We want to build a gait trainer that people wear: a powered exoskeleton from waist to shoes, with driven hips and knees, for rehab clinics and the gait labs that work with them. Therapists now lift patients' legs by hand, and they tire before the patient does. The wearer walks slowly between parallel bars 600 mm apart and holds on to them. Plan on 60 robots a year.

Wearers weigh up to 100 kg, stand 1.70 to 1.90 m tall and measure 340 to 380 mm across the hips. Hips and knees each need 40 Nm and 150 degrees a second. Hips must go from 20 degrees back to 90 forward, knees from straight to 95, so that people can also sit down in it. Ankles needn't push off, but toes mustn't drag, and the ankle has to hold 56 Nm when the weight comes forward. A tired wearer may lean sideways on a hip or knee with 200 N. Keep the robot under 18 kg. It should run two hours on a charge at 36 V, which our chargers give, and the therapist swaps batteries without tools. IP22, no joint that traps a finger, no loose cables down the legs. Both the wearer and the therapist behind must be able to stop it. If power fails, the knees must hold someone who has hands on the bars, and we must then be able to sit them down. Start with our size 45 trainer.

It's a mid-priced clinic machine: cost matters, but after safety. We have the usual small-series workshop with assembly benches, machining, sheet metal, welding and printers, and suppliers for castings, mouldings, extrusions, gears, springs, textiles, electronics and coatings.

The designer's answer:

**What a slow step asks of the joints**

The hip's worst moment in walking is heel strike with a limp leg. The wearer's leg is about 16 kg at 0.40 m from the hip, and I allow 5 kg of robot leg at 0.45 m. With the leg 25 degrees from vertical that is (157 × 0.40 + 49 × 0.45) × sin 25° = 36 Nm. Speeding the leg up adds an estimated 11 Nm for a moment. So 40 Nm has to be available continuously, and I set a short peak of 60 Nm.

The 56 Nm at the ankle fits a 100 kg wearer and a 14 kg robot standing 50 mm ahead of one ankle: 114 × 9.81 × 0.05 = 56 Nm. The robot comes to about 16.5 kg, which makes it 57 Nm, 2 % above the sums below. The torque comes at every step, so the ankle and foot are fatigue parts.

**Motors at the joints, not at the waist**

Motors on the back with cables to the joints would make the legs lighter. But 40 Nm on a pulley of 40 mm radius is 1,000 N of cable tension, led across a moving hip. I put each drive on its joint and let the crossed-roller bearing in its gear carry the leg.

**A flat hip, a long knee**

At the hip, a frameless 68 mm motor sits on the axis and drives a size 25 strain-wave gear of 100:1. It gives 0.6 × 100 × 0.72 = 43 Nm, and 3,600 rpm becomes 216 degrees a second. The gear is rated at 47 Nm and 110 Nm peak.

The knee needs a brake. On a 100:1 drive like the hip's, holding 56 Nm takes a 0.56 Nm brake stacked on the axis. Instead, a 32 mm motor lies along the thigh and turns a 4:1 bevel pair and then a size 17 gear of 100:1. Now a 0.14 Nm brake behind the motor holds 0.14 × 400 = 56 Nm. With 3 % lost in the bevel pair, a motor of 0.14 Nm would give only 0.14 × 400 × 0.72 × 0.97 = 39 Nm. So it has 0.15 Nm, which gives 42 Nm, and 195 degrees a second. This gear takes 51 Nm mean and 70 Nm peak. The drivers limit both joints to 60 Nm.

Both joints have hard stops: a 6 mm pin in an arc slot at the hip, and a stainless block between two ends of a collar at the knee.

**Links that go behind the thigh**

The hip's link lies 33 mm further out than the knee's. Straight side links would need a joggle, a slide at the side and a separate support for the thigh. I wrap both links a quarter turn round the thigh instead, so that they meet behind it in a slide that also backs the thigh with a pad.

The price is that the drive torque twists the plates there. The upper link is 10 mm thick and 39.5 mm high behind the thigh: 40,000 / (0.28 × 39.5 × 10²) = 36 MPa of shear. The lower one, 8 × 53 mm, sees 39 MPa. Both are 6061-T6, cut by laser and formed.

**Fitting the wearer**

Thigh and shank are each about 0.245 of body height, roughly 417 to 466 mm. The thigh needs just that. But the robot's ankle pin is 56 mm above the floor, and the wearer's ankle about 0.039 of body height above an insole 25 mm up, so the shank needs 452 to 509 mm. The thigh slide travels 80 mm. A 45 mm piece above the knee unbolts, which gives 440 to 520 mm with it and 395 to 475 without. A bronze nut guides the slide in a slot and an M5 lead screw moves it, so it neither cocks nor drops. The shank slides from 404 to 470 mm. Each waist arm slides 26 mm on the back plate. Scales in 5 mm steps let the therapist set lengths before the wearer steps in.

**An ankle that holds one way**

Two coil springs stand on ball-headed screws 22 mm before and behind the ankle pin. At neutral they press 240 N behind and 144 N in front, so (240 − 144) × 0.022 = 2.1 Nm lifts the toes. Inside the front spring a 6 mm steel pin meets the front ball and stops the shin at 20 degrees. The force acts 20.5 mm from the axis: 56 / 0.0205 = 2,730 N at most, since the springs carry a little of the torque. Its side share, 2,730 × sin 20° = 934 N, acts on the ball 11.5 mm above the screw's seat. An M8 thread that began there would see about 400 MPa at its root at each step, or ±200 where it endures about ±55. So each screw has a plain 8 mm neck in a reamed bore, and its thread starts 15 mm deeper. The neck sees 934 × 11.5 / 50.3 = 214 MPa, or ±107, where hardened 42CrMo4 endures an estimated ±200 at a bore's edge. The foot bracket is a fork, so the ankle pin is held at both ends.

The same 56 Nm goes into the shoe through a 6 mm plate of hardened 42CrMo4. As a pair of forces 157 mm apart it is 357 N. At x = 50 mm the blade is 26 mm wide and carries 357 × 0.112 = 40 Nm, or 256 MPa. A 4 mm plate would see 577 MPa.

**What sixty a year means for the making**

There are 43 printed shapes, few of them needed more than 120 times a year. Tools for moulding would not pay back, so covers and small holders are sintered in PA12, most of them filled and painted. Frames, flanges and lids that locate gears, bearings or encoders are milled or turned from aluminium. The waist cores, hip frame and flanges, thigh rail and extension, knee frame and shank arm are 7075-T6. Gears, motors, brakes, bearings, encoders, cells and shoes are bought.

**Getting the harness past a turning hip**

The wiring runs inside the waist arm, the links and the shank. At the hip there is a gap of 12.5 mm between motor cup and guard. The 5 mm cable from the pack would have to turn there on a 3.75 mm radius. So it ends at the hip's driver board. Flat ribbons go on from there and are spliced to five loose flex leaves, 0.1 mm thick, that roll in a U of at least 5.65 mm radius. Their 18 µm copper then strains 0.018 / (2 × 5.65) = 0.16 %.

**Stopping, and losing power**

The therapist has a large button on the battery's back, and the wearer a touch key on each hip. To reach a key the wearer has to take a hand off the bar, so there is also a thumb switch, worn on the hand that holds it. It is to come in the box, but the model has only its socket so far. Its coiled lead runs along the arm to a socket under the pack. Each of these, and that plug when it is pulled, drops a permit line, which cuts the legs' supply, shorts the windings and lets the knee brakes fall in, past the firmware. A quarter turn of a knob frees a knee, which should then sink slowly. The hips have no brake; their shorted windings should let them sink slowly too.

**Assembly and service**

The waist arms go on the back plate first. Each leg is built on the bench: hip drive, upper link, hip shells, then the lower leg with knee, shank and shoe, then the slide and straps. The legs bolt to the arms, the pack closes, and the battery slides in on dovetails with a finger latch. Leg strap pads come off for washing, and the shoe's lead unplugs at the ankle.

**Check against the brief**

- Torque and speed: the speed is met, 216 degrees a second at the hip and 195 at the knee against 150. At the 72 % efficiency I assume for both gears the hip gives 43 Nm and the knee 42. Both are close, and the drivers cut the torque from 45 °C at the frame, so the gears' efficiency and the continuous torque are to be tested.
- Ranges: met, hip −30 to 105 degrees for −20 to 90, knee 0 to 110 for 0 to 95.
- Height: missed in the shank, which ends at 470 mm where 1.90 m needs 509, so it fits up to about 1.76 m. A strut 42 mm longer would give 446 to 512 mm at the same lap; it has to be drawn and its stress worked out. The thigh is met on the body ratios above with the extension taken out. With it in, the thigh starts at 440 mm, which suits wearers from about 1.80 m.
- Hip width: met, 333 to 385 mm between the hip pads for 340 to 380.
- Bars 600 mm apart: it fits between them, 526 mm over the hip caps at the widest setting. Whether 37 mm a side is enough for sway and fingers round the bar has to be tried; if not, the hips must get thinner.
- Leaning with 200 N: to be tested. The hip's encoder carrier sees about 67 MPa and the knee lid 50 MPa, but the lid's lower edge then comes close to the turning shank, and the push goes on through the links and waist arms, which I have not worked out for it.
- Mass under 18 kg: I estimate 16.5 kg, which is under; to be weighed.
- Two hours: to be tested. Ten cells hold 36 × 3 = 108 Wh, so the mean draw must stay under 54 W.
- 36 V and battery swap without tools: the swap is met, by a finger latch. The buyer has yet to confirm that the chargers are made for ten lithium-ion cells in series, which end at 42 V.
- Toes held up: 2.1 Nm at neutral, to be tried with wearers.
- Ankle at 56 Nm: to be tested in fatigue, at the 57 Nm that the robot's mass makes of it. The front screw's neck sees ±107 MPa of an estimated ±200, but play in its bore leaves some of the bending to the thread, and the bore may wear.
- IP22 and fingers: to be tested with probes at every joint and vent, and with dripping water, which lacquer and seals must keep out where the covers don't.
- Cables: missed on the inner side of each ankle, where a short sheathed lead lies open; met elsewhere. A flap on the shoe must cover it, and has to be worked out for the 4 mm or so between shoe and foot bracket, beside a turning joint.
- Both can stop it: met for the therapist, with the button. The wearer, both hands on the bars, needs the thumb switch, which must first go on the parts list.
- Power failure: met only in part. With 1,055 N above it, one knee alone holds up to about 14 degrees of bend; beyond that the bars or the other leg must help. Even a brake at the gear's 70 Nm would hold only to 17 degrees, so the manual allows walking only in a harness on an overhead rail, which catches the wearer. That is at the clinic's cost, and the buyer has yet to accept it. Sitting the wearer down isn't shown: how fast a freed knee sinks must be worked out from the motor's winding, then tried.
- Size 45 trainer: met with its upper, which is punched for the screws; the sole is an EVA midsole cut out for the foot plate.
- Cost: not costed; parts and hours must be priced before release.

Other weak spots are my own trade-offs. Waist cores of 6 mm and a shank drawn out to 524 mm would have an estimated tenth of fatigue margin or less, which is too little under a person. So the cores are 8 mm thick, which takes at least a quarter off their stress, and are bent soft and then hardened so that the bend doesn't crack. The shank's slide ends at 470 mm, where its two parts still lap by 96 mm, instead of 42; what 1.90 m still lacks must come from a longer strut, not from less lap. Cores and shank still have the least margin, so they go on the rig first. The full thigh travel takes 100 turns of the screw. The legs have no hinge for spreading or turning. In a chair, the block behind each thigh lies under it, 54 mm thick with its pad, so sitting has to be tried.

The model below doesn't have the flap over the ankle's lead, the thumb switch or the longer strut yet, and that holds up its release.

design.py (build123d, millimetres) builds the pieces and their assembly, and ends with product, the parts list, where each made piece names the folder of its shop programs. Its other words: bodies: what moves as one, the first standing still; joins: how the copies of a body hold; joints: a tree, each at 0 in the pose drawn; stops: copies that meet at the end of a range; couples: gears, screws, belts and cables; springs: their two ends; cables: drawn only; order: each copy with the way it comes from, and how far; show: about six seconds of the product at work; yearly: how many are made in a year; spec: the ratings, loads, sizes and flows of such a product; drives: what moves each axis; balances: it walks, flies, swims or balances. Part 1 of 5:

FILE: design.py
"""Gait-training exoskeleton: waist frame with battery pack, driven hips and knees, sprung ankles.

Pieces of a leg are drawn as for the right one, seen from outside: X forward, Y up from the joint's axis,
Z outward from the wearer's middle. Pieces of the pack are drawn from behind: X right, Y up, Z rearward.
"""
import math
from contextlib import contextmanager
from functools import cache
from itertools import accumulate

from build123d import *


# ---------------------------------------------------------------- skeleton
THIGH, SHANK, ANKLE_BACK, ANKLE_HIGH = 458, 444, 42, 56
HIP_RANGE, KNEE_RANGE, ANKLE_RANGE = (-30, 105), (0, 110), (-30, 20)  # the ankle's forward stop is set by a screw, from 10 to 28
WAIST_TRAVEL, THIGH_TRAVEL, SHANK_TRAVEL = (-13, 13), (-18, 62), (-40, 26)
EXTENSION = 45  # a piece of the lower thigh link that unbolts: the thigh is 440 to 520 long with it and 395 to 475 without, for wearers from 1.61 m
HIP_RATIO, KNEE_RATIO = 100, 100  # strain-wave gears
RIGHT, LEFT = 1, -1
LEAN = 15  # of the pelvis, forward
STANCE = {RIGHT: (11, 9, 13), LEFT: (71, 68, 13)}  # flexion of hip, knee and ankle

# ---------------------------------------------------------------- general
WALL, GAP, LEAD_IN, SLIP = 2, 0.3, 0.4, 0.04  # SLIP: play of a pilot in its seat
PRESS, BEARING_PRESS = 0.02, 0.015  # interference of dowels, and of bearing rings (N7), in aluminium
CLEAR = {3: 3.4, 4: 4.5, 5: 5.5, 6: 6.6}
PRINTED_CLEAR = 3.8  # for M3 screws that stand far apart and join two printed pieces
PITCH = {3: 0.5, 4: 0.7, 5: 0.8, 6: 1, 8: 1.25}
SUNK_HEAD = {3: 6.72, 4: 8.96, 5: 11.2, 6: 13.44}  # ISO 10642
INSERT_LONG, COUNTERBORE, TIP_ROOM = 6, 6, 0.9
BOARD_THICK, DRIVER_SIZE, DRIVER_PITCH = 1.6, (56, 60), (48, 52)
INLET_SOCKET, LINK_SOCKET, BUS_SOCKET, MOTOR_SOCKET = (-7.3, 18.2), (7.3, 20.5), (17.4, 24.5), (0, -24.6)  # on a driver board
ENCODER_SOCKET, SENSOR_SOCKET, BRAKE_SOCKET = (24, -9), (24, 9), (24, 1.1)  # likewise
CAP_SOCKET, CAP_SOCKET_ROOM = (0, -16), (24, 1.4)  # on the cap board; diameter of its recess in the cap, and the wall left over it
BATTERY_SOCKET, LEG_SOCKET, LEG_BUS_SOCKET, STOP_SOCKET, RADIO_SOCKET = (0, -25), (22, -29), (37, -38), (50, -38), (-36, 30)  # on the main board
START_SOCKET, POWER_SOCKET = (59, -38), (-52, -38)  # likewise
HARNESS_D = 5  # from the pack to a hip: two cores of 1.5 mm2 and the four of the bus
MAGNET_D, MAGNET_HIGH = 6, 2.5
DOWEL_D, DOWEL_LONG, STRAP_PITCH, STRAP_PLATE = 4, 12, 18, (34, 10, 2)
SMALL_DOWEL_D, SMALL_DOWEL_LONG = 3, 10
DOWEL_FLOAT = 0.5  # the second dowel of each pair stands in a slot, with so much room each way along the pair
ENCODER_D, ENCODER_HIGH, ENCODER_SUNK = 16, 3, 0.6
TICK_STEP, TICK_WIDE, TICK_DEEP, TICK_LONG = 5, 0.8, 0.5, (2.5, 4)  # the slides' scales
RING_D, RING_BORE, RING_HIGH, RING_SUNK = 28, 15, 3, 1.5
BUTTON_D, BUTTON_DISH = 34, 42


def polar(radius, angle):
    return radius * math.cos(math.radians(angle)), radius * math.sin(math.radians(angle))


def circle_of(count, radius, first=0):
    return [polar(radius, first + 360 * k / count) for k in range(count)]


def grid(xs, ys):
    return [(x, y) for x in xs for y in ys]


def pair(half):
    return -half, half


def swung(points, angle):
    return [polar(math.hypot(x, y), math.degrees(math.atan2(y, x)) + angle) for x, y in points]


class Wrap:
    """A plate that runs along the body's side, turns a quarter round it and goes on behind it; s runs along its middle."""

    def __init__(self, x, z, radius, thick):
        self.x, self.z, self.radius, self.thick = x, z, radius, thick
        self.middle = radius + thick / 2
        self.end = x - self.middle * math.pi / 2
        self.inner, self.outer = z + radius, z + radius + thick
        self.front, self.back = radius - x, radius + thick - x

    def behind(self, z):
        return self.end - (self.z - z)

    def turn(self, s):
        return min(max((self.x - s) / self.middle, 0), math.pi / 2)

    def normal(self, s):
        return Vector(-math.sin(self.turn(s)), 0, math.cos(self.turn(s)))

    def point(self, s, y, depth):
        turn = self.turn(s)
        along = Vector(math.cos(turn), 0, math.sin(turn)) * (s - self.x + turn * self.middle)
        return Vector(self.x, y, self.z) + self.normal(s) * (self.radius + depth) + along

    def edge(self, heights, share):
        """An edge's height in the turn, from its heights at the start, the middle and the end."""
        start, middle, end = heights
        t = 2 * share - 1
        return middle + (end - start) / 2 * t + ((start + end) / 2 - middle) * t * t


# ---------------------------------------------------------------- pack
PACK_HALF, PACK_Y, PACK_FRONT, PACK_SEAM, PACK_BACK, PACK_WALL, PACK_CORNER = 134, (46, 194), 134, 150.3, 176, 2.5, 10
PACK_SCREWS = grid(pair(120), (58,)) + grid(pair(80), (187,))
PORT_Y, PORT_DEEP = (78, 92), 10
DOCK_HALF, DOCK_Y, DOCK_BACK, DOCK_ROUND = 73, (57, 102), 203, 20
POD_X, POD_Y, POD_BACK = (62, 134), (103, 158), 202
POD_MID = sum(POD_Y) / 2
POD_SCREWS = grid((70, 123), (POD_MID,))
BACK_HALF, BACK_Y, BACK_THICK, SPACER = 104, (66, 180), 8, 3
BACK_WINDOWS = ((-94, -42), (119, 153)), ((42, 94), (119, 153))  # the middle is left whole: it takes the hips' torque as twist
BACK_CORNER = (80, 97)  # its lower corners are cut away from here
TRAY_SCREWS = [*grid(pair(70), (76,)), (0, 174)]
MAIN_SIZE, MAIN_Y, MAIN_PITCH = (200, 84), 130, (136, 72)
MAIN_SCREWS = grid(pair(MAIN_PITCH[0] / 2), [MAIN_Y + y for y in pair(MAIN_PITCH[1] / 2)])
BATTERY_HALF, BATTERY_Y, BATTERY_BASE, BATTERY_BACK = 56, (82, 190), (176.3, 182), 234
BATTERY_SCREWS = grid(pair(50.5), (BATTERY_Y[0] + 7, BATTERY_Y[1] - 7))
GRIP_AT, GRIP_D, GRIP_DEEP = (207, 162), 32, 1.2  # finger hollows in the battery's flanks
RAIL_X, RAIL_TOP, RAIL_HIGH, RAIL_NECK, RAIL_HEAD = 30, 170, 3.5, 4, 7  # the battery's dovetails
RAIL_TAPER, RAIL_FLARE = 12, 2.5  # length of their lead-ins, and what each gives a side
CATCH_Y, CATCH_SPAN, CATCH_WIDE, CATCH_THICK, CATCH_BARB, CATCH_FLOOR = 184, (160, 195), 20, 2.6, 1, 1.2  # the battery's latch, freed by 6 N
CELL_D, CELL_LONG, CELL_PITCH, CELL_Y, CELL_Z, TAB_THICK = 18.4, 65, 19.4, 98, 202.3, 0.3  # 18650
CELLS = [(CELL_PITCH * (k - 2), CELL_Z + CELL_PITCH * (row - 0.5)) for k in range(5) for row in ((0, 1), (1, 0))[k % 2]]
HOLDER_THICK, HOLDER_SIZE, BMS_SIZE, BMS_Y = 6, (99, 2 * (CELL_Z - BATTERY_BASE[1])), (80, 16, 4), 176
PLUG_SIZE, PLUG_Z, PLUG_LONG, PLUG_PIN = (26, 8), 190, 9, 6
ANTENNA_AT, ANTENNA_SIZE = (-100, 174), (36, 12, 0.3)
STOP_Y, STOP_HOLE, STOP_DEEP, STOP_NUT, STOP_BEZEL, STOP_CAP = 154, 30, 11, (36, 4), 0.6, 3.6
SWITCHES, SWITCH_Z = {"Start button": 95, "Power switch": -95, "Thumb socket": 70}, 160  # in the pack's underside; the wearer's thumb switch plugs into the socket
SWITCH_HOLE, SWITCH_DEEP, SWITCH_HEAD, SWITCH_NUT = 12, 18, (14, 1.5), (16, 2.5)
BELT_Y, BUCKLE_SIZE, PAD_THICK = 136, (70, 58, 9), 6
BELT_PITCH, BELT_PLATE, BACK_PAD = 28, (50, 16, 4), (104, 124, 10)
BELT_SCREWS = grid((0,), [BELT_Y + y for y in pair(BELT_PITCH / 2)])

# ---------------------------------------------------------------- waist arm
WAIST = Wrap(-90, 153.5, 49.5, 8)
WAIST_Y, WAIST_CORE_Y, WAIST_CORE_END = (86, 186), (97, 175), 22
WAIST_CLAMPS, WAIST_WASHER, WAIST_WINDOW = grid((45, 90), (106, 166)), 1.6, ((32, 72), (120, 152), 8)  # the window lies inside the outer clamp screws
WAIST_SIDE = [(WAIST.x, WAIST_CORE_Y[0], 0), (6, WAIST_CORE_Y[0], 6), (0, 160, 10), (-50, WAIST_CORE_Y[1] - 4, 40), (WAIST.x, WAIST_CORE_Y[1] - 2, 0)]
WAIST_EDGES = (WAIST_CORE_Y[1] - 2, WAIST_CORE_Y[1] - 0.5, WAIST_CORE_Y[1]), (WAIST_CORE_Y[0],) * 3
WAIST_ROWS = [(s, top, s, low, 0) for s, top, low in ((WAIST.behind(119), WAIST_Y[1], WAIST_Y[0]), (WAIST.end, WAIST_Y[1], WAIST_Y[0]), (-130, 184, 84), (-90, 181, 82), (-40, 177, 82), (10, 165, 84))]

# ---------------------------------------------------------------- hip
HIP_GEAR_Z, HIP_GEAR_D, HIP_CASE_D, HIP_CUP_D = (195.6, 218), 110, 86, 62  # size 25, hat type
HIP_OUT_Z, HIP_OUT_PILOT, HIP_CASE_PILOT, HIP_WAVE_Z = 216.5, 92, 68, (209, 216)
HIP_OUT_SCREWS, HIP_CASE_SCREWS, HIP_LID_SCREWS = circle_of(8, 51, 22.5), circle_of(8, 38.5, 22.5), circle_of(4, 38.5, 45)
STATOR_D, STATOR_BORE, STACK_Z, WINDING_Z, ROTOR_BORE = 68, 42, (226, 234), (221.5, 237), 34
HIP_BEARING, HIP_BEARING_Z = (12, 21, 5, 14.9), (219.5, 234)  # 6801: bore, outside, width, inner ring
BEARING_SLIDE, WAVE_ROOM, WAVE_WASHER = 0.02, 1, (20.7, 17.5, 0.25)  # the outer bearing slides in the lid, under a wave washer: outside, bore, thickness
HIP_SHAFT_END, HIP_SHAFT_FLAT, HIP_SHAFT_TOP, TAPPED = 10, 4, 240.5, 11  # TAPPED: depth of a blind thread
FRAME_LEAN, CUP_D, CUP_FLOOR, CUP_TOP, CUP_SEAT = 10, 87, 220.5, 238.5, 231
BRIDGE_Z, BRIDGE_END, ARM_Z, ARM_Y, ARM_HALF, PAD_Y, PAD_HALF = (225, 236), 73, (216, 224), (65.5, 152), 28.5, (102, 150), 18
HIP_DRIVER_Y, HIP_DRIVER_Z, LEAD_WAY = 108, 226, [(0, 30), (0, 46), (11, 56), (11, BRIDGE_END)]
DRIVER_WELL = (pair(19), (PAD_Y[0], ARM_Y[1] + 8), 222)  # under the inlet's pins and the parts on the board's back
HIP_DRIVER_SCREWS = grid(pair(DRIVER_PITCH[0] / 2), [HIP_DRIVER_Y + y for y in pair(DRIVER_PITCH[1] / 2)])
PAD_SCREWS, HIP_SHELL_FIXING = grid(pair(10), (111, 141)), grid(pair(23.5), (108,))
HIP_PIN_D, HIP_PIN_R, HIP_PIN_LONG, HIP_PIN_SEAT, HIP_PIN_SLOT = 6, 60, 18, 235.5, 6.6
MOTOR_LID_Z, GEAR_LID_Z, GEAR_LID_DISH, GEAR_LID_WEB = (241, 243), 192.6, 195.6, (44, 194)
FLANGE_Z, FLANGE_D = (HIP_OUT_Z, 224), 130
RIBBON, CLIP_R, CLIP_SPAN, CLIP_TOP, CLIP_SLOT_R, CLIP_SCREW = 1.2, (46.5, 55.5), (258, 282), 234, 53.6, [(0, -49.8)]
# The leg's harness crosses the hip as loose leaves of polyimide flex, 12 wide, each with one layer of 18 um rolled annealed copper in its middle
LEAVES, LEAF_THICK, LEAF_WIDE, LEAF_STAGGER, LEAF_TAPE = 5, 0.1, 12, 2, 0.15  # LEAF_STAGGER: degrees from one leaf's U to the next; LEAF_TAPE: room for the tapes on cup and guard
SPLICE_THICK, SPLICE_SPAN, SPLICE_SEAT = 2, (263, 277), (14, 36)  # the ribbons are soldered to the leaves' ends: in the clip, and in a seat along the bridge's front flank
BRIDGE_CORNER = (ARM_HALF - 6, BRIDGE_END - 6, 6)
BRIDGE_FLANK = math.degrees(math.atan2(BRIDGE_CORNER[1], BRIDGE_CORNER[0]) - math.acos((CUP_D / 2 - BRIDGE_CORNER[2]) / math.hypot(*BRIDGE_CORNER[:2])))  # where that flank leaves the cup
LUG = [(-29, -50, 0), (-29, -106, 6), (-6, -96, 10), (30, -70, 10), (34, -45, 0)]
LUG_SCREWS, LUG_DOWELS = [(-19, -76), (-19, -94), (15, -70)], [(-3, -70), (-3, -84)]
HIP_OUTLINE = [(0, 0, 68), (-16, 141, 41), (-40, 111, 70), (-82, 156, 12), (-87, 131, 9), (-78, 104, -18)]
HIP_Z, HIP_SEAM, HIP_WALL, HIP_EDGE = (213.5, 241), 226, 2.2, 4
HIP_SHELL_SCREWS = [(-53, 62), (-83, 142), (17.5, 148), (27, 100)]
DRUM_D, DRUM_Z, GUARD_D, GUARD_Z, JOINT_PAD_D = 120, 189.5, 116, 230.5, 70
CARRIER_Z, CARRIER_DISC, CARRIER_HALF, CARRIER_FOOT = (185.5, 191.5), 3, 16, (64.5, 76.5)
CARRIER_SEAT, CARRIER_TAPPED = 6, 13  # depths of its dowel holes, and of the frame's threads for it
CARRIER_SCREWS, CARRIER_DOWELS = (grid(pair(x), (sum(CARRIER_FOOT) / 2,)) for x in (5.5, 12.5))
HIP_PANEL, HIP_GROOVES = [(-38, 102, 6), (29, 102, 8), (9, 167, 14), (-46, 167, 8)], (220, 231)
EAR_BEVEL = (-84, 143, 11, 35)  # of the housing's rear end: a point of its crease, the crease's lean, and the bevel's angle
HIP_SLOT, HIP_VENT, VENT_BAR = (-176, 50), (34, 80, 221, 233), ((227.4, 32), (228.4, 82))
# A bulkhead shuts the slot's front end; the fully raised thigh stays 25 short of it at the mouth (ISO 13854, fingers)
SLOT_MOUTH, BULKHEAD = ((35, 70), (50, 90.5)), [(31, 47.8), (27, 63), (25.5, 85.5), (30.5, 91), (40.6, 92.6)]
DUCT_ANGLE, DUCT_WIDE, DUCT_R, DUCT_LOW, SPINE_GROOVE = 63, 6, 70.5, 206, (5.5, 1.2)  # the output encoder's lead is bonded into a groove and a duct, clear of all that turns
LIGHT_D, CAP_D, CAP_Z, CAP_BOARD_D, BUTTON_Y = 123, 111, (247, 250), 96, 28

# ---------------------------------------------------------------- thigh
# Rows of a link's cover: s and height of its upper edge, s and height of its lower edge, depth of its lips inside the core.
UPPER, LOWER = Wrap(-31, 156, 68, 10), Wrap(-37, 127, 64, 8)
LINER, LINK_EDGE, LINER_SUNK, LOWER_CORE_END = 2.5, 3, 0.25, 60
UPPER_ROWS = [(-53, -42, 52, -42, 0), (-56, -59, 48, -60, 0), (-59, -72, 37, -79, 0), (-67, -83, 5, -104, 0), (-84, -93, -40, -127, 0),
              (-104, -101, -84, -146, 0), (-122, -107, -112, -156, 0), (-144, -111, -142, -163, 0), (UPPER.behind(131), -112, UPPER.behind(131), -164, 0)]
LOWER_ROWS = [(LOWER.behind(54), -183, LOWER.behind(54), -260, 0), (LOWER.end, -183, LOWER.end, -260, 0), (-118, -184, -120, -261, 0), (-88, -191, -96, -267, 0),
              (-58, -209, -74, -279, 0), (-18, -236, -50, -294, 2), (13, -256, -35, -305, 6.5), (23, -274, -28, -312, 8), (24, -306, -24, -326, 8), (24, -351, -24, -351, 8)]
UPPER_EDGES, LOWER_EDGES = ((-76, -100.5, -115.5), (-111, -137, -155)), ((-236, -203, -193), (-286, -254, -246))  # cores
UPPER_SIDE = [(UPPER.x, UPPER_EDGES[1][0], 0), (0, -94, 40), (31, -70, 8), (24, -58, 3), (0, -63, 40), (-22, -60, 4), (UPPER.x, UPPER_EDGES[0][0], 0)]
LINK_END = -302.5  # where the lower link meets the extension
LOWER_SIDE = [(LOWER.x, LOWER_EDGES[1][0], 0), (-18, LINK_END, 6), (15, LINK_END, 4), (15, -270, 16), (LOWER.x, LOWER_EDGES[0][0], 0)]
# No core has a hole where it runs free behind the wearer and takes the drives' torque as twist.
LINER_SCREWS = {WAIST: [(-65, 136), (-105, 136)], UPPER: [(-55, -104)], LOWER: [(-66, -243), (LOWER.behind(68), -220)]}
CHIN, CHIN_Z, SKIRT = [(-49, -44, 0), (-52, -64, 4), (-4, -82, 8), (2, -60, 0)], 237.5, (60, 65.2, 172, 232)
NOSE, SKIRT_RAMP = ((36, -40.8), (47.2, -54.6)), 12  # the cover's two ends are ramps, which lift a finger out of the hip's slot
CUFF_Z, RAIL_HALF, RAIL_Y, RAIL_THICK, RAIL_SLOT_X = 106, 24, (-286, -117), 12, 11  # rail
RAIL_SCREWS, THIGH_CLAMPS, CUFF_SCREWS = grid(pair(RAIL_SLOT_X), (-127, -146)), grid(pair(RAIL_SLOT_X), (-202, -218)), grid((0,), (-125, -148))
NUT_SIZE, NUT_THICK = (33, 28), 5
RAIL_DOWELS, GUIDE_WIDE, GUIDE_Y, COLLAR_WAY = grid(pair(18), (-136.5,)), 9, (-282, -168), (9.4, 3.2)
SLIDE_NUT_Y, SLIDE_NUT_TAPPED, SLIDE_PEGS, PEG_D, PEG_LONG = (-215, -187), 12, grid((0,), (-199, -211)), 6, 6
PEG_DIAMOND = (4.2, 2.5)  # half diagonals of the diamond to which the second peg is relieved; it bears across the slide on two lands of 1.5
LEAD_SCREW_LONG, LEAD_SCREW_Z, LEAD_SCREW_HOLE = 100, UPPER.back + 6.5, 5.2  # M5, sets the thigh's length
CUFF_ROWS = [(-291, 29, 130), (-275, 34, 132), (-252, 39, 135), (-220, 45, 138), (-180, 50, 140), (-145, 51, 140), (-120, 51, 138), (-108, 50, 133)]  # height, half width, depth
CUFF_RIM, CUFF_PLATE, CUFF_STEP, LINER_RIB = 111.8, (92, 94.5), -164, ((27, 33), (-150, -124))

# ---------------------------------------------------------------- knee
KNEE_GEAR_Z, KNEE_GEAR_D, KNEE_CASE_D, KNEE_CUP_D = (160.8, 187.3), 80, 60, 45  # size 17, hat type
KNEE_OUT_Z, KNEE_PILOT, KNEE_WAVE_Z = 180, 48, (179, 186)
KNEE_CASE_SCREWS = [polar(27, 22.5 * k) for k in (0, 1, 2, 6, 7, 8, 10, 11, 12, 13, 14)]  # of the gear's sixteen
KNEE_OUT_SCREWS = circle_of(12, 37, 15)
STOP_SCREWS, STOP_R, STOP_START, STOP_THICK, COLLAR_Z, COLLAR_BORE, DECK_D = KNEE_OUT_SCREWS[9:] + KNEE_OUT_SCREWS[:1], 33, 268, 6, 183.5, 67, 63
STOP_END = 540 + KNEE_RANGE[1] - KNEE_RANGE[0] - STOP_START
ENCODER_ROOM, ENCODER_ROOF, LEAD_HOLE, LEAD_WIDE, LEAD_DEEP = 26, 158.3, (0, -52), 4, 1.2
GROMMET_D, GROMMET_BORE, GROMMET_LONG, GROMMET_LIP, GROMMET_SEAT = 7, 5.4, 4.5, (8.4, 0.8), 9  # passes the lead's plug
KNEE_BEARING, KNEE_BEARING_Z, KNEE_SHAFT_FLAT = (8, 16, 5, 10.6), (189, 195), 3.2  # 688
BEVEL_MODULE, PINION_TEETH, WHEEL_TEETH, BEVEL_FACE, BACKLASH, WHEEL_TOP = 0.8, 15, 60, 7, 0.08, 207
MOTOR_Z, MOTOR_D, MOTOR_Y, MOTOR_LONG, MOTOR_SHAFT, MOTOR_PILOT, MOTOR_SCREW_X = 196, 32, 41.5, 44, 5, 13, 12
BRAKE_LONG, BRAKE_HUB, BRAKE_DISC = 14, (9, 0.5, 7), (19.6, 2, 3.5)  # diameter, and start and end behind the motor
RELEASE_Y, RELEASE_D, RELEASE_X, RELEASE_BOSS = 4, 4, (14.6, 35), (7, 19)  # the brake's hand release, behind the motor and forward of its axis
RELEASE_HEAD, RELEASE_FLAT, RELEASE_TAPPED = 6, 2.3, 6  # the end of its stem
KNOB_D, KNOB_X, KNOB_GRIP = 11, (29, 39.3), (8.4, 3)  # its knob in the knee's front face, with the width and height of its grip
BRACKET_THICK, BRACKET_HALF, BRACKET_SCREW_X, BRACKET_DOWEL_X, BRACKET_EAR = 6, 28.5, 20, 25.3, 8
PINION_ROOM, PINION_FLOOR, SNOUT = (pair(6.5), (14, 25.4)), 188.4, (6.5, 1.5)
KNEE_FRAME_Z, KNEE_FRAME_HALF, KNEE_FRAME_END, HUB_D, TONGUE_Z, TONGUE_HALF, TONGUE_END = (173, LOWER.inner), 28.5, 106.5, 23, 183, 17, 143
TONGUE_Y, THIGH_STRAP_Y = 126, 129
TONGUE_SCREWS, TONGUE_DOWELS = grid(pair(9.5), [TONGUE_Y + y for y in pair(10)]), grid(pair(10), (TONGUE_Y,))
LINK_SCREWS, LINK_DOWELS = ([(x, y + EXTENSION) for x, y in points] for points in (TONGUE_SCREWS, TONGUE_DOWELS))  # the extension repeats the tongue
RISER_SCREWS, RISER_INSERTS = grid((0,), [TONGUE_Y + y for y in pair(9)]), grid(pair(STRAP_PITCH / 2), (THIGH_STRAP_Y,))
RISER_Y, RISER_FLOOR, RISER_BORE = (111, TONGUE_END), 4, 8.4
KNEE_DRIVER_Y, KNEE_DRIVER_Z = 75, 170
KNEE_DRIVER_SCREWS = grid(pair(DRIVER_PITCH[0] / 2), [KNEE_DRIVER_Y + y for y in pair(DRIVER_PITCH[1] / 2)])
KNEE_SHELL_SCREWS, EAR_TOP = grid(pair(32), (51, 100)), 179
POST_D, POST_SPIGOT, LID_FLOOR, LID_EDGE, LID_WELL = 7, (5.5, 1.5), 4, 4, (pair(26), (58, 104))
LID_SPIGOTS, LID_SWEEP = KNEE_SHELL_SCREWS[::2], (132, 318)
KNEE_OUTLINE = [(26, -48, 10), (0, 0, 42.6), (30.5, 102, 8), (-30.5, 102, 8), (0, 0, 42.6), (-26, -48, 10)]
KNEE_PANEL = [(14, -23, 8), (0, 0, 26), (17, 97, 6), (-17, 97, 6), (0, 0, 26), (-14, -23, 8)]
KNEE_Z, KNEE_SEAM, KNEE_CHIN, KNEE_EAVE, KNEE_BOSS = (149.5, 214.5), 161.5, 183, 204, (38, 32, 220)
KNEE_VENT, KNEE_RECESS = (56, 100, 170, 178), ((30, 102), (165, 181), 0.8)  # in the rear face; the vent lies in the recess

# ---------------------------------------------------------------- shank
SHANK_ARM_Z, SHANK_ARM_HALF, SHANK_ARM_END, GUIDE_TOP = (154.3, KNEE_GEAR_Z[0]), 22, -255, 166
SHANK_CLAMPS, CLAMP_RECESS = (-142, -156), 3  # the bridge below their slot ties the arm's two guides together
SHANK_Y, SHANK_HALF, SHANK_Z, SHANK_SEAM, NECK_Y, NECK_HALF, NECK_Z = (-259, -100), 31, (152, 188), 158, (-95, -45), 27, 182
NECK_SCREWS, SHANK_SHELL_SCREWS, SHANK_LID_TOP, SHANK_BEVEL = grid(pair(12), (-61,)), grid(pair(25.7), (-120, -247)), -55, 7
CALF_STRAP_Y, STRAP_SCREW_X = (-87, -222), 12
STRUT_HALF, STRUT_TOP, STRUT_Z, BAND_Y, STRUT_LAP = 16, -133, 177, (-338, -311), (-66, -32, 169)
STRUT = [(STRUT_HALF - 0.05, STRUT_TOP, 3), (0.05 - STRUT_HALF, STRUT_TOP, 3), (0.05 - STRUT_HALF, BAND_Y[1], 11), (STRUT_LAP[0], BAND_Y[1], 2),
         (STRUT_LAP[0], BAND_Y[0], 2), (25, BAND_Y[0], 5), (24, -318, 20), (STRUT_HALF - 0.05, -303, 20)]
STRUT_EDGE, STRUT_TAPPED = 2, 13.5
STRUT_WAY, WAY_WIDE, WAY_DEEP = [(9.5, STRUT_TOP + 3), (9.5, -319), (-ANKLE_BACK, -319)], 5.5, 4
PLATE_SCREWS, BAND_SCREWS = grid([x - ANKLE_BACK for x in pair(16)], (-331,)), grid((-61, -52), (-319,))
BAND_THICK, BAND_TURN, BAND_TIP = 9, [(-66, 143, 35), (-57, 111, 44), (0, 111, 44), (0, 143, 35)], (-84, -40, 16)

# ---------------------------------------------------------------- ankle and foot, from the ankle's axis
ANKLE_Z, ANKLE_HALF, ANKLE_NECK, ANKLE_STEP, ANKLE_HUB, ANKLE_NECK_Z = (148.8, 164.8), 31, 25, 78, 24, 163.3
CHEEK_Z, CHEEK_HALF, BRACKET_LOW, ANKLE_BOSS = (165.8, 170), 31, -46, (44, 174)
ANKLE_PIN, BUSH_D, BUSH_FLANGE, PIN_END, PIN_TAPPED = 12, 15, 21, 170, 13
PRONG_Z, PRONG_ROOM = (146.5, 151), (30, 2.7)  # the foot bracket is a fork, whose inner prong bears the pin as its cheek does; diameter and depth of its recess in the plate
FORK_HALF, FORK_DEEP = 17, 13  # the slot between prong and cheek
SPRING_X, SPRING_D, SPRING_BORE, SPRING_TOP = 21.5, 12.5, 13.5, 71
BALL_X, BALL_D, RELIEF_X, RELIEF_TOP = 22, 12, 18.3, 40  # the springs stand on the ball heads of two screws, which swing into the relieved mouths of their bores
SETTER_GUIDE = 26  # depth of the reamed bores that guide the screws' plain necks, and take their bending off the threads
SETTER_D, SETTER_LONG, SETTER_RUN_OUT, SETTER_KEY, BALL_POCKET, JAM_LONG = 8, 35, 23, 4, (12.2, 11), 8  # they are set from below, and locked by a set screw behind each
STANCE_TORQUE = 56  # a limp wearer of 100 kg with his weight 50 mm ahead of one ankle
STOP_PIN_D, STOP_PIN_LONG, STOP_PIN_TOP = 6, 65, 79
BALL_LIFT = (STOP_PIN_TOP - STOP_PIN_LONG - BALL_D / 2 - polar(BALL_X, ANKLE_RANGE[1])[1]) / polar(1, ANKLE_RANGE[1])[0]  # as set; a turn moves the stop by 3.3 degrees
# Side, wire, active coils and free length. At neutral the rear spring presses 240 N and the front one 144 N: 2.1 N m, which carries a limp foot in its shoe.
# From there they centre the ankle with 0.25 N m a degree; a turn of the rear screw changes the lift by 0.5 N m.
SPRINGS = {"Front ankle spring": (1, 2.2, 20, 79), "Rear ankle spring": (-1, 2.4, 18, 79)}
PLATE_POCKETS, BRACKET_POCKET = (((pair(10.5), (20, 36)), (pair(18), (80, 102))), 10), ((pair(15.5), (-42, -30)), 15)  # on the wearer's side, and their depths
SOLE_SOCKET, SOLE_SOCKET_Y, SOLE_PLUG_ROOM = (9, 12, 4.5), 62, 18  # the shoe's lead unplugs here
FOOT_BEND, FOOT_K = 18, 0.43  # inner radius of the foot plate's bend, and the depth of its neutral layer as a share of the thickness
STIRRUP_SCREWS, FOOT_THICK, TREAD_THICK, TAB_X, TAB_TOP, TAB_ROUND = grid(pair(13), (-22,)), 6, 4, (-22, 24), -13, 8
STIRRUP_D, STIRRUP_TAPPED, STIRRUP_ACCESS, HEEL_HOLE, HEEL_HOLE_D, HEEL_HOLE_DEEP = 6, 14, 14, (157, -37), 5, 3.5
SHOE_Z, SOLE_HIGH, SHOE_WALL, INSOLE_THICK = 109, 22, 3.5, 3
# Rows of the shoe's upper: x, inner and outer half width, top above the floor.
SHOE_ROWS = [(-28, 8, 8, 84), (-24, 18, 18, 104), (-14, 27, 27, 120), (6, 33, 33, 130), (40, 35, 34, 133), (80, 37, 37, 127), (112, 41, 43, 108),
             (144, 46, 48, 84), (182, 48, 50, 64), (218, 46, 45, 55), (249, 39, 35, 51), (269, 28, 23, 47), (279, 12, 8, 40)]
COLLAR, LACES = [(-36, 82), (-4, 82), (36, 68), (72, 80), (104, 118)], [(114, 107), (126, 97), (138, 88), (150, 80), (163, 72)]
SIDE_PANELS = [((88, 24), (128, 78)), ((108, 24), (138, 71)), ((178, 24), (172, 48))]
TOE_CAP = [(206, SOLE_HIGH + 1, 0), (300, SOLE_HIGH + 1, 0), (300, 70, 0), (246, 70, 0), (240, 40, 12)]
TOE_SPRING = [(188, TREAD_THICK), (242, 8), (285, 19)]
TREAD, INSOLE = [(4, 0, 31), (160, 0, 46)], [(6, 0, 24), (202, 0, 38)]
# The foot plate takes the ankle stop's torque at every step: its blade tapers as the moment falls, and one long blend runs from it through the bend into the tab
FOOT_PLATE = [(TAB_X[0], 98, 22), (46, 91, 60), (172, SHOE_Z - 4, 3), (172, SHOE_Z + 4, 3), (TAB_X[1], 118, 32)]
SENSORS, SENSOR_D, SENSOR_THICK = grid((6, 190), (SHOE_Z,)), 25, 0.5

# ---------------------------------------------------------------- straps: ends of the screwed flat, radius, width
WEB = 2
STRAPS = {"Waist belt": (-52, 52, 114, 50), "Upper thigh strap": (-17, 17, 81, 38), "Lower thigh strap": (-17, 17, 57, 38),
          "Upper calf strap": (-16, 9, 50, 38), "Lower calf strap": (-32, 9, 45, 38)}
# A leg strap's tails go on round the limb by STRAP_LAP degrees each and lap, hook on loop, for 230 to 370; 80 of lap hold the peak torque.
# The belt's free tail goes on by BELT_LAP beyond its buckle, for waists up to 1150 round.
STRAP_LAP, BELT_LAP, BELT_END, PLY = 120, 140, 12, WEB + 0.1
PAD_WRAP = 160  # a leg strap's pad covers its steel plate, and lines the loop for so many degrees each way


# ================================================================ drawing helpers
def rounded(corners):
    """A polygon whose corners (x, y, radius) are rounded."""
    with BuildSketch() as sketch:
        with BuildLine():
            Polyline([c[:2] for c in corners], close=True)
        make_face()
        for x, y, radius in corners:
            if radius:
                fillet(sketch.vertices().sort_by_distance((x, y, 0))[0], radius)
    return sketch.sketch


def oblong(xs, ys, radius=0):
    return rounded([(x, y, radius) for x, y in ((xs[0], ys[0]), (xs[1], ys[0]), (xs[1], ys[1]), (xs[0], ys[1]))])


def belt(circles, inset=0):
    """The outline that runs counter-clockwise round circles (x, y, radius); a negative radius is a hollow."""
    circles = [(Vector(x, y), r - inset) for x, y, r in circles]
    normals = []
    for (a, ra), (b, rb) in zip(circles, circles[1:] + circles[:1]):
        normals.append(math.degrees(math.atan2((b - a).Y, (b - a).X) - math.acos((ra - rb) / (b - a).length)))
    with BuildSketch() as sketch:
        with BuildLine():
            for k, (centre, r) in enumerate(circles):
                start, end = normals[k - 1], normals[k]
                sweep = (end - start) % 360 - (360 if r < 0 else 0)
                ThreePointArc(*(centre + Vector(polar(r, start + sweep * f)) for f in (0, 0.5, 1)))
                following, next_r = circles[(k + 1) % len(circles)]
                Line(centre + Vector(polar(r, end)), following + Vector(polar(next_r, end)))
        make_face()
    return sketch.sketch


def discs(points, d, bore=0):
    with BuildSketch() as sketch:
        with Locations(*points):
            Circle(d / 2)
            if bore:
                Circle(bore / 2, mode=Mode.SUBTRACT)
    return sketch.sketch


def disc(d, bore=0):
    return discs([(0, 0)], d, bore)


def slots(ends, width):
    with BuildSketch() as sketch:
        for a, b in ends:
            middle = (Vector(a) + Vector(b)) / 2
            SlotCenterPoint(middle, b, width)
    return sketch.sketch


def sector(inner, outer, start, end):
    with BuildSketch() as sketch:
        with BuildLine():
            for r in (inner, outer):
                ThreePointArc(*(polar(r, a) for a in (start, (start + end) / 2, end)))
            for a in (start, end):
                Line(polar(inner, a), polar(outer, a))
        make_face()
    return sketch.sketch


def flatted(d, flat):
    with BuildSketch() as sketch:
        Circle(d / 2)
        split(bisect_by=Plane.YZ.offset(flat), keep=Keep.BOTTOM)
    return sketch.sketch


def pad(sketch, start, end, plane=Plane.XY, mode=Mode.ADD):
    """Extrudes a sketch from one level of a plane to another."""
    extrude(plane.offset(start) * sketch, amount=end - start, dir=plane.z_dir, mode=mode)


def pocket(sketch, start, end, plane=Plane.XY):
    pad(sketch, start, end, plane, Mode.SUBTRACT)


def holes(points, d, start, end, plane=Plane.XY):
    pocket(discs(points, d), start, end, plane)


def dowel_slot(points, d):
    """The slot for the second of two dowels, which points at the first."""
    first, second = map(Vector, points)
    return slots([[second + (second - first).normalized() * end for end in pair(DOWEL_FLOAT)]], d)


def hole_and_slot(points, d, start, end, plane=Plane.XY):
    """Seats for two dowels that are pressed into another piece: the hole locates, and the slot clocks."""
    holes(points[:1], d, start, end, plane)
    pocket(dowel_slot(points, d), start, end, plane)


def spin(profile, mode=Mode.ADD, at=((0, 0),), plane=Plane.XY):
    """Revolves a profile of (radius, level) about the plane's normal, at each of some points."""
    solid = Solid.revolve(Face(Wire.make_polygon([(r, 0, z) for r, z in profile])), 360, Axis.Z)
    add([plane.location * Pos(*point) * solid for point in at], mode=mode)


def countersinks(points, d, face, end, plane=Plane.XY, clear=None):
    """Clearance holes for ISO 10642 screws, from the face that takes the head."""
    way, head, shank = math.copysign(1, end - face), SUNK_HEAD[d] / 2, (clear or CLEAR[d]) / 2
    spin([(0, face - way), (head, face - way), (head, face), (shank, face + way * (head - shank)), (shank, end), (0, end)], Mode.SUBTRACT, points, plane)


def lead_in(d, face, way, spigot=False):
    """Chamfers the mouth of a bore, or the end of a spigot, whose metal lies one way from a face."""
    r, wide = d / 2, -LEAD_IN if spigot else LEAD_IN
    spin([(r + wide, face), (r - wide, face + 2 * way * LEAD_IN), (r - wide, face)], Mode.SUBTRACT)


def insert_bosses(points, d, face, root, plane=Plane.XY):
    """Bosses for heat-set inserts, whose mouths lie at face."""
    pad(discs(points, 2 * d + 1.4), face, root, plane)
    holes(points, d + 1, face, face + math.copysign(INSERT_LONG + 2, root - face), plane)


def ticks(travel, at, x, way=1):
    """A slide's scale along Y, whose zero stands at a height; every fourth tick is long."""
    with BuildSketch() as scale:
        for k in range(math.ceil(travel[0] / TICK_STEP), math.floor(travel[1] / TICK_STEP) + 1):
            with Locations((x, at - k * TICK_STEP)):
                Rectangle(TICK_LONG[k % 4 == 0], TICK_WIDE, align=(Align.MIN if way > 0 else Align.MAX, Align.CENTER))
    return scale.sketch


def soften(part, radius, end=-1, axis=Axis.Z):
    """Rounds the outline of a part's highest (-1) or lowest (0) face."""
    fillet(part.faces().sort_by(axis)[end].outer_wire().edges(), radius)


def block(sketch, start, end, radius):
    """A solid whose edges are rounded at its end."""
    with BuildPart() as part:
        pad(sketch, start, end)
        soften(part, radius, -1 if end > start else 0)
    return part.part


def bevelled(sketch, start, end, size):
    """A solid whose edges are chamfered at its top."""
    with BuildPart() as part:
        pad(sketch, start, end)
        chamfer(part.faces().sort_by(Axis.Z)[-1].edges(), size)
    return part.part


def left_hand(right):
    with BuildPart() as part:
        add(right)
        mirror(about=Plane.YZ, mode=Mode.REPLACE)
    return part.part


FROM_BEHIND = Plane((0, 0, 0), x_dir=(0, 0, 1), z_dir=(-1, 0, 0))  # x outward, y up, level rearward
FROM_ABOVE = Plane((0, 0, 0), x_dir=(1, 0, 0), z_dir=(0, -1, 0))  # x forward, y outward, level downward

def eased(rows, count, measure):
    """Rows at even steps, on curves that pass through the given ones and never overshoot them."""
    steps = [measure(a, b) for a, b in zip(rows, rows[1:])]
    rates = [[(v - u) / h for u, v in zip(a, b)] for a, b, h in zip(rows, rows[1:], steps)]
    slopes = [rates[0], *([2 * p * q / (p + q) if p * q > 0 else 0 for p, q in zip(a, b)] for a, b in zip(rates, rates[1:])), rates[-1]]
    marks, out = [0, *accumulate(steps)], []
    for i in range(count):
        s = marks[-1] * i / (count - 1)
        k = min(sum(mark <= s for mark in marks) - 1, len(steps) - 1)
        h, t = steps[k], (s - marks[k]) / steps[k]
        out.append([(1 + 2 * t) * (1 - t) ** 2 * a + t * (1 - t) ** 2 * h * p + t * t * (3 - 2 * t) * b + t * t * (t - 1) * h * q
                    for a, b, p, q in zip(rows[k], rows[k + 1], slopes[k], slopes[k + 1])])
    return out


def link_core(wrap, side, edges, end):
    """A rolled core: its flat side, the turn between two edges, and the flat behind, which reaches in to end."""
    with BuildPart() as turn:
        sections = []
        for k in range(9):
            s = wrap.x + (wrap.end - wrap.x) * k / 8
            top, low = (wrap.edge(heights, k / 8) for heights in edges)
            sections.append(Face(Wire.make_polygon([wrap.point(s, y, depth) for y, depth in ((top, -1), (top, wrap.thick + 1), (low, wrap.thick + 1), (low, -1))])))
        loft(sections)
        pad(discs([(wrap.x, wrap.z)], 2 * (wrap.radius + wrap.thick), 2 * wrap.radius), -400, 400, FROM_ABOVE, Mode.INTERSECT)
    with BuildPart() as core:
        add(turn.part)
        pad(rounded(side), wrap.inner, wrap.outer)
        pad(rounded(core_tail(wrap, edges, end)), wrap.front, wrap.back, FROM_BEHIND)
    return core.part


def core_tail(wrap, edges, end):
    top, low = edges[0][2], edges[1][2]
    return [(wrap.z, top, 0), (end, top, 4), (end, low, 4), (wrap.z, low, 0)]


def link_skin(wrap, rows, liner=False, count=26):
    """A link's cover, lofted as a channel that is open toward the wearer, or the liner that closes the channel."""
    rows = eased(rows, count, lambda a, b: (math.dist(a[:2], b[:2]) + math.dist(a[2:4], b[2:4])) / 2)
    ceiling = wrap.thick + 0.2
    top, wires = ceiling + WALL, []
    for k, row in enumerate(rows):
        a, b, lip = Vector(row[:2]), Vector(row[2:4]), -row[4]
        across, wide = (b - a).normalized(), (b - a).length
        before, after = rows[max(k - 1, 0)], rows[min(k + 1, count - 1)]
        near, far = (1 / max(across.cross((Vector(after[i:i + 2]) - Vector(before[i:i + 2])).normalized()).length, 0.5) for i in (0, 2))

        def at(t, depth):
            flat = a + across * t
            return wrap.point(flat.X, flat.Y, depth)

        def run(t0, t1, depth, spans=8):
            return Edge.make_spline([at(t0 + (t1 - t0) * i / spans, depth) for i in range(spans + 1)], parameters=list(range(spans + 1)))

        def rise(t, d0, d1):
            return Edge.make_line(at(t, d0), at(t, d1))

        def corner(t, reach, level, height, angles):
            return Edge.make_three_point_arc(*(at(t + reach * (1 - math.cos(math.radians(w))), level - height * (1 - math.sin(math.radians(w)))) for w in angles))

        def back(level, edge, rim):
            """The rounded outside, from one rim over the face to the other."""
            r = abs(edge)
            return [rise(0, rim, level - edge), corner(0, r * near, level, edge, (0, 45, 90)), run(r * near, wide - r * far, level), corner(wide, -r * far, level, edge, (90, 45, 0)), rise(wide, level - edge, rim)]

        if liner:
            wires.append(Wire([*back(lip - LINER, -1.5, lip - 0.03), run(wide, 0, lip - 0.03)]))
        else:
            t0, t1, rim = WALL * near, wide - WALL * far, lip + 0.15
            wires.append(Wire([*back(top, LINK_EDGE, rim), run(wide, t1, rim, 1), rise(t1, rim, ceiling), run(t1, t0, ceiling), rise(t0, ceiling, rim), run(t0, 0, rim, 1)]))
    return Solid.make_loft(wires)


def on_wrap(wrap, s, y):
    """The plane on a core's inner face at a point, looking outward."""
    return Plane(wrap.point(s, y, 0), x_dir=Vector(0, 1, 0).cross(wrap.normal(s)), z_dir=wrap.normal(s))


# ================================================================ pack
BACK_CLAMPS = [(side * x, y) for x, y in WAIST_CLAMPS for side in (RIGHT, LEFT)]


def back_outline():
    with BuildSketch() as outline:
        (x, y), (low, top) = BACK_CORNER, BACK_Y
        half = [(x, low, 8), (x, y, 6), (BACK_HALF, y, 6), (BACK_HALF, top, 8)]
        add(rounded([*half, *[(-x, y, r) for x, y, r in reversed(half)]]))
        for xs, ys in BACK_WINDOWS:
            add(oblong(xs, ys, 8), mode=Mode.SUBTRACT)
    return outline.sketch


def make_back_plate():
    face, back = WAIST.back, WAIST.back + BACK_THICK
    with BuildPart() as plate:
        pad(back_outline(), face, back)
        holes(BACK_CLAMPS, 6, face, back)
        holes(BELT_SCREWS, 5, face, back)
        holes(TRAY_SCREWS + MAIN_SCREWS, 3, face, back)
    return plate.part


def pack_outline(inset=0):
    return oblong(pair(PACK_HALF - inset), (PACK_Y[0] + inset, PACK_Y[1] - inset), PACK_CORNER - inset)


def make_pack_tray():
    floor = PACK_FRONT + PACK_WALL
    with BuildPart() as tray:
        add(block(pack_outline(), PACK_SEAM, PACK_FRONT, 5))
        add(block(pack_outline(PACK_WALL), PACK_SEAM + 1, floor, 2.5), mode=Mode.SUBTRACT)
        pad(discs(TRAY_SCREWS, 9), floor, WAIST.back)
        pad(discs(PACK_SCREWS, 7.4), floor, PACK_SEAM)
        for side in (RIGHT, LEFT):
            pocket(oblong(sorted((side * (PACK_HALF - 14), side * (PACK_HALF + 1))), (WAIST_Y[0] - 0.5, WAIST_Y[1] + 0.5)), WAIST.front - LINER - 0.6, PACK_SEAM)
        countersinks(TRAY_SCREWS, 3, PACK_FRONT, PACK_SEAM)
        countersinks(PACK_SCREWS, 3, PACK_FRONT, PACK_SEAM, clear=PRINTED_CLEAR)
        holes(BACK_CLAMPS, 12.5, PACK_FRONT, floor)  # for the screws' heads and the key
        pad(Pos(0, BELT_Y) * clamp_outline(BELT_PLATE), floor, WAIST.back)  # the belt is bolted through this rib to the back plate
        holes(BELT_SCREWS, CLEAR[5], PACK_FRONT, WAIST.back)
    return tray.part


def dovetails(play):
    """Section of the two rails that the battery slides on, seen from above."""
    neck, head = RAIL_NECK + play, RAIL_HEAD + play
    with BuildSketch() as sketch:
        for x in pair(RAIL_X):
            Polygon((x - neck, PACK_BACK - 1), (x + neck, PACK_BACK - 1), (x + neck, PACK_BACK + 0.5), (x + head, PACK_BACK + RAIL_HIGH + play),
                    (x - head, PACK_BACK + RAIL_HIGH + play), (x - neck, PACK_BACK + 0.5), align=None)
    return sketch.sketch


def rail_plan(*rows):
    """Both rails seen from behind, through rows of half width and height."""
    with BuildSketch() as plan:
        for x in pair(RAIL_X):
            Polygon(*[(x + half, y) for half, y in rows], *[(x - half, y) for half, y in reversed(rows)], align=None)
    return plan.sketch


def connector_seat(face, way):
    """A sleeve round one half of the battery's connector, with lips that take the push of mating; the leads leave between them."""
    def section(half, grow):
        return oblong(pair(half + grow), [PLUG_Z + z for z in pair(PLUG_SIZE[1] / 2 + grow)])

    back, end = face + way * PLUG_LONG, face + way * (PLUG_LONG + 1.5)
    pad(section(PLUG_SIZE[0] / 2, WALL), -face, -end, FROM_ABOVE)
    pocket(section(PLUG_SIZE[0] / 2, 0.1), -face, -back, FROM_ABOVE)
    pocket(section(PLUG_SIZE[0] / 2 - WALL, 0.1), -back, -end, FROM_ABOVE)


def barb(play):
    """Section of the latch's barb, seen from the side: a ramp below, a square ledge above."""
    root, tip = BATTERY_BASE[0] + 0.5, PACK_BACK - CATCH_BARB - play
    return rounded([(root, CATCH_Y + play, 0), (tip, CATCH_Y + play, 0), (tip, CATCH_Y - 1 - play, 0), (root, CATCH_Y - 5 - play, 0)])


def make_pack_lid():
    ceiling = PACK_BACK - PACK_WALL
    ledge = BATTERY_Y[0]
    with BuildPart() as dock:
        add(block(oblong(pair(DOCK_HALF), (DOCK_Y[0], DOCK_Y[1] + 40), 30), ceiling, DOCK_BACK, DOCK_ROUND))
        pocket(oblong(pair(PACK_HALF), (DOCK_Y[1], PACK_Y[1])), ceiling, DOCK_BACK)
        pocket(oblong(pair(BATTERY_HALF + GAP), (ledge, PACK_Y[1])), PACK_BACK, DOCK_BACK)
    with BuildPart() as rails:
        pad(dovetails(0), -RAIL_TOP, -ledge, FROM_ABOVE)
        pad(rail_plan((RAIL_HEAD + 1, ledge), (RAIL_HEAD + 1, RAIL_TOP - RAIL_TAPER), (RAIL_HEAD - 1 - RAIL_FLARE, RAIL_TOP)), ceiling, DOCK_BACK, mode=Mode.INTERSECT)
    with BuildPart() as lid:
        add(block(pack_outline(), PACK_SEAM, PACK_BACK, 7))
        add(block(pack_outline(PACK_WALL), PACK_SEAM - 1, ceiling, 4.5), mode=Mode.SUBTRACT)
        add(dock.part)
        add(block(oblong(pair(BATTERY_HALF - 4), (DOCK_Y[0] + 6, ledge - 3), 7), ceiling, PLUG_Z + 5, 6), mode=Mode.SUBTRACT)
        connector_seat(ledge, -1)
        add(rails.part)
        pocket(barb(0.2), *pair(CATCH_WIDE / 2 + 0.5), FROM_BEHIND)
        insert_bosses(PACK_SCREWS, 3, PACK_SEAM, ceiling + 0.5)
        for side in (RIGHT, LEFT):
            pocket(oblong(sorted((side * (POD_X[0] + 14), side * (POD_X[1] - 18))), (POD_Y[0] + 5, POD_Y[1] - 5), 4), ceiling, PACK_BACK)
            countersinks([(side * x, y) for x, y in POD_SCREWS], 3, ceiling, PACK_BACK)
            pocket(oblong(sorted((side * (PACK_HALF - 4), side * PACK_HALF)), PORT_Y), PACK_SEAM, PACK_SEAM + PORT_DEEP)  # air inlets
        holes(grid(SWITCHES.values(), (SWITCH_Z,)), SWITCH_HOLE + GAP, -PACK_Y[0] - PACK_WALL, -PACK_Y[0], FROM_ABOVE)
    return lid.part


def make_side_pod():
    ceiling = POD_BACK - WALL
    with BuildPart() as pod:
        for inset, mode in ((0, Mode.ADD), (WALL, Mode.SUBTRACT)):
            plan = rounded([(POD_X[0] + inset, PACK_BACK - inset, 0), (POD_X[1] - 3 - inset, PACK_BACK - inset, 0), (POD_X[1] - 3 - inset, POD_BACK - 3 - inset, 4 - inset),
                            (POD_X[0] + inset, POD_BACK + 4 - inset, 14 - inset)])
            pad(plan, -POD_Y[1] + inset, -POD_Y[0] - inset, FROM_ABOVE, mode)
            if not inset:
                faces = pod.faces().sort_by(Axis.Y)
                fillet([e for f in (faces[0], faces[-1]) for e in f.edges() if e.center().Z > PACK_BACK + 1], 2.5)
        insert_bosses(POD_SCREWS, 3, PACK_BACK, ceiling - 2.5)
        pad(discs(POD_SCREWS[:1], 7.4), ceiling - 2.5, ceiling - 0.5)
        end = Plane((0, 0, 0), x_dir=(0, 0, -1), z_dir=(1, 0, 0))
        holes([(-PACK_BACK - 14, POD_MID)], 2.5, POD_X[1] - 6, POD_X[1], end)  # status light
        pocket(oblong((-PACK_BACK - 5.2, -PACK_BACK - 4), (POD_Y[0] + 6, POD_Y[1] - 6)), POD_X[1] - 3.8, POD_X[1], end)
    return pod.part


def battery_outline(inset=0):
    return oblong(pair(BATTERY_HALF - inset), (BATTERY_Y[0] + inset, BATTERY_Y[1] - inset), 13 - inset)


def make_battery_base():
    face, back = BATTERY_BASE
    with BuildPart() as base:
        pad(battery_outline(), *BATTERY_BASE)
        pocket(dovetails(GAP), -RAIL_TOP - 1, -BATTERY_Y[0], FROM_ABOVE)
        pocket(rail_plan((RAIL_HEAD + GAP + RAIL_FLARE, BATTERY_Y[0]), (RAIL_NECK, BATTERY_Y[0] + RAIL_TAPER)), face, PACK_BACK + RAIL_HIGH + GAP)
        pocket(oblong(pair(CATCH_WIDE / 2 + 1), CATCH_SPAN), face, back - CATCH_FLOOR)
        pad(oblong(pair(CATCH_WIDE / 2), CATCH_SPAN), face, face + CATCH_THICK)  # a finger draws its tip back to free the battery
        pad(barb(0), *pair(CATCH_WIDE / 2), FROM_BEHIND)
        countersinks(BATTERY_SCREWS, 3, *BATTERY_BASE)
    return base.part


def make_battery_case():
    rim, ceiling, hollow = BATTERY_BASE[1], BATTERY_BACK - PACK_WALL, GRIP_D ** 2 / 8 / GRIP_DEEP
    with BuildPart() as case:
        add(block(battery_outline(), rim, BATTERY_BACK, 12))
        add(block(battery_outline(PACK_WALL), rim - 1, ceiling, 12 - PACK_WALL), mode=Mode.SUBTRACT)
        insert_bosses(BATTERY_SCREWS, 3, rim, rim + 14)
        holes([(0, STOP_Y)], STOP_HOLE + GAP, ceiling, BATTERY_BACK)
        connector_seat(BATTERY_Y[0], 1)
        with Locations(*[(x, GRIP_AT[1], GRIP_AT[0]) for x in pair(BATTERY_HALF + hollow - GRIP_DEEP)]):
            Sphere(hollow, rotation=(0, 0, 90), mode=Mode.SUBTRACT)
    return case.part


def make_cell_holder():
    with BuildPart() as holder:
        pad(oblong(pair(HOLDER_SIZE[0] / 2), pair(HOLDER_SIZE[1] / 2), 8), 0, HOLDER_THICK)
        holes([(x, z - CELL_Z) for x, z in CELLS], CELL_D + 0.2, 0, HOLDER_THICK)
    return holder.part


def circuit_board(outline, screws):
    """A bare board, with the holes for its screws."""
    with BuildPart() as board:
        pad(outline, 0, BOARD_THICK)
        holes(screws, 3.2, 0, BOARD_THICK)
    return board.part


def make_main_board():
    return circuit_board(oblong(*(pair(size / 2) for size in MAIN_SIZE), 3), grid(*(pair(pitch / 2) for pitch in MAIN_PITCH)))


def make_driver_board():
    return circuit_board(oblong(*(pair(size / 2) for size in DRIVER_SIZE), 3), grid(*(pair(pitch / 2) for pitch in DRIVER_PITCH)))


def make_cap_board():
    return circuit_board(disc(CAP_BOARD_D), HIP_LID_SCREWS)


# ================================================================ waist arm
WAIST_BOLTS = swung(PAD_SCREWS, FRAME_LEAN)
HARNESS_WAY, WAIST_SCALE_Y = ((-58, -44), (85, 96), 3), 168  # the way passes the harness's XT30 and bus plugs
SHELL_ACCESS, ACCESS_D = HIP_SHELL_SCREWS[1:2], 7.5  # this screw of the hip's shells comes out through the arm


def liner_holes(wrap):
    for s, y in LINER_SCREWS[wrap]:
        holes([(0, 0)], 3, -1, wrap.thick + 1, on_wrap(wrap, s, y))


def liner_countersinks(wrap):
    for s, y in LINER_SCREWS[wrap]:
        countersinks([(0, 0)], 3, LINER_SUNK - LINER, 1, on_wrap(wrap, s, y))


def waist_slots():
    """Ends of the width slots: a screw stops against each."""
    play = (CLEAR[6] - 6) / 2
    return [((z + WAIST_TRAVEL[0] + play, y), (z + WAIST_TRAVEL[1] - play, y)) for z, y in WAIST_CLAMPS]


def waist_cut_outs():
    return slots(waist_slots(), CLEAR[6]) + oblong(*WAIST_WINDOW)


@cache
def make_waist_core_r():
    with BuildPart() as core:
        add(link_core(WAIST, WAIST_SIDE, WAIST_EDGES, WAIST_CORE_END))
        pocket(waist_cut_outs(), WAIST.front, WAIST.back, FROM_BEHIND)
        countersinks(WAIST_BOLTS, 5, WAIST.inner, WAIST.outer)
        holes(SHELL_ACCESS, ACCESS_D, WAIST.inner, WAIST.outer)
        liner_holes(WAIST)
    return core.part


def pad_window():
    return Rot(0, 0, FRAME_LEAN) * oblong(pair(PAD_HALF + 0.5), (PAD_Y[0] - 0.5, PAD_Y[1] + 0.5), 6.5)


@cache
def make_waist_cover_r():
    with BuildPart() as cover:
        add(link_skin(WAIST, WAIST_ROWS))
        pocket(pad_window(), WAIST.outer, WAIST.outer + 4)
        pocket(oblong(*HARNESS_WAY), WAIST.outer, WAIST.outer + 4)
        holes(SHELL_ACCESS, ACCESS_D, WAIST.outer, WAIST.outer + 4)
    return cover.part


@cache
def make_waist_liner_r():
    with BuildPart() as liner:
        add(link_skin(WAIST, WAIST_ROWS, liner=True, count=40))
        liner_countersinks(WAIST)
        holes(SHELL_ACCESS, ACCESS_D, WAIST.inner - 4, WAIST.inner + 1)
        pocket(Rot(0, 0, 90) * ticks(WAIST_TRAVEL, -PACK_HALF, WAIST_SCALE_Y), WAIST.front - LINER - 1, WAIST.front - LINER + TICK_DEEP, FROM_BEHIND)  # read at the pack's side
    return liner.part
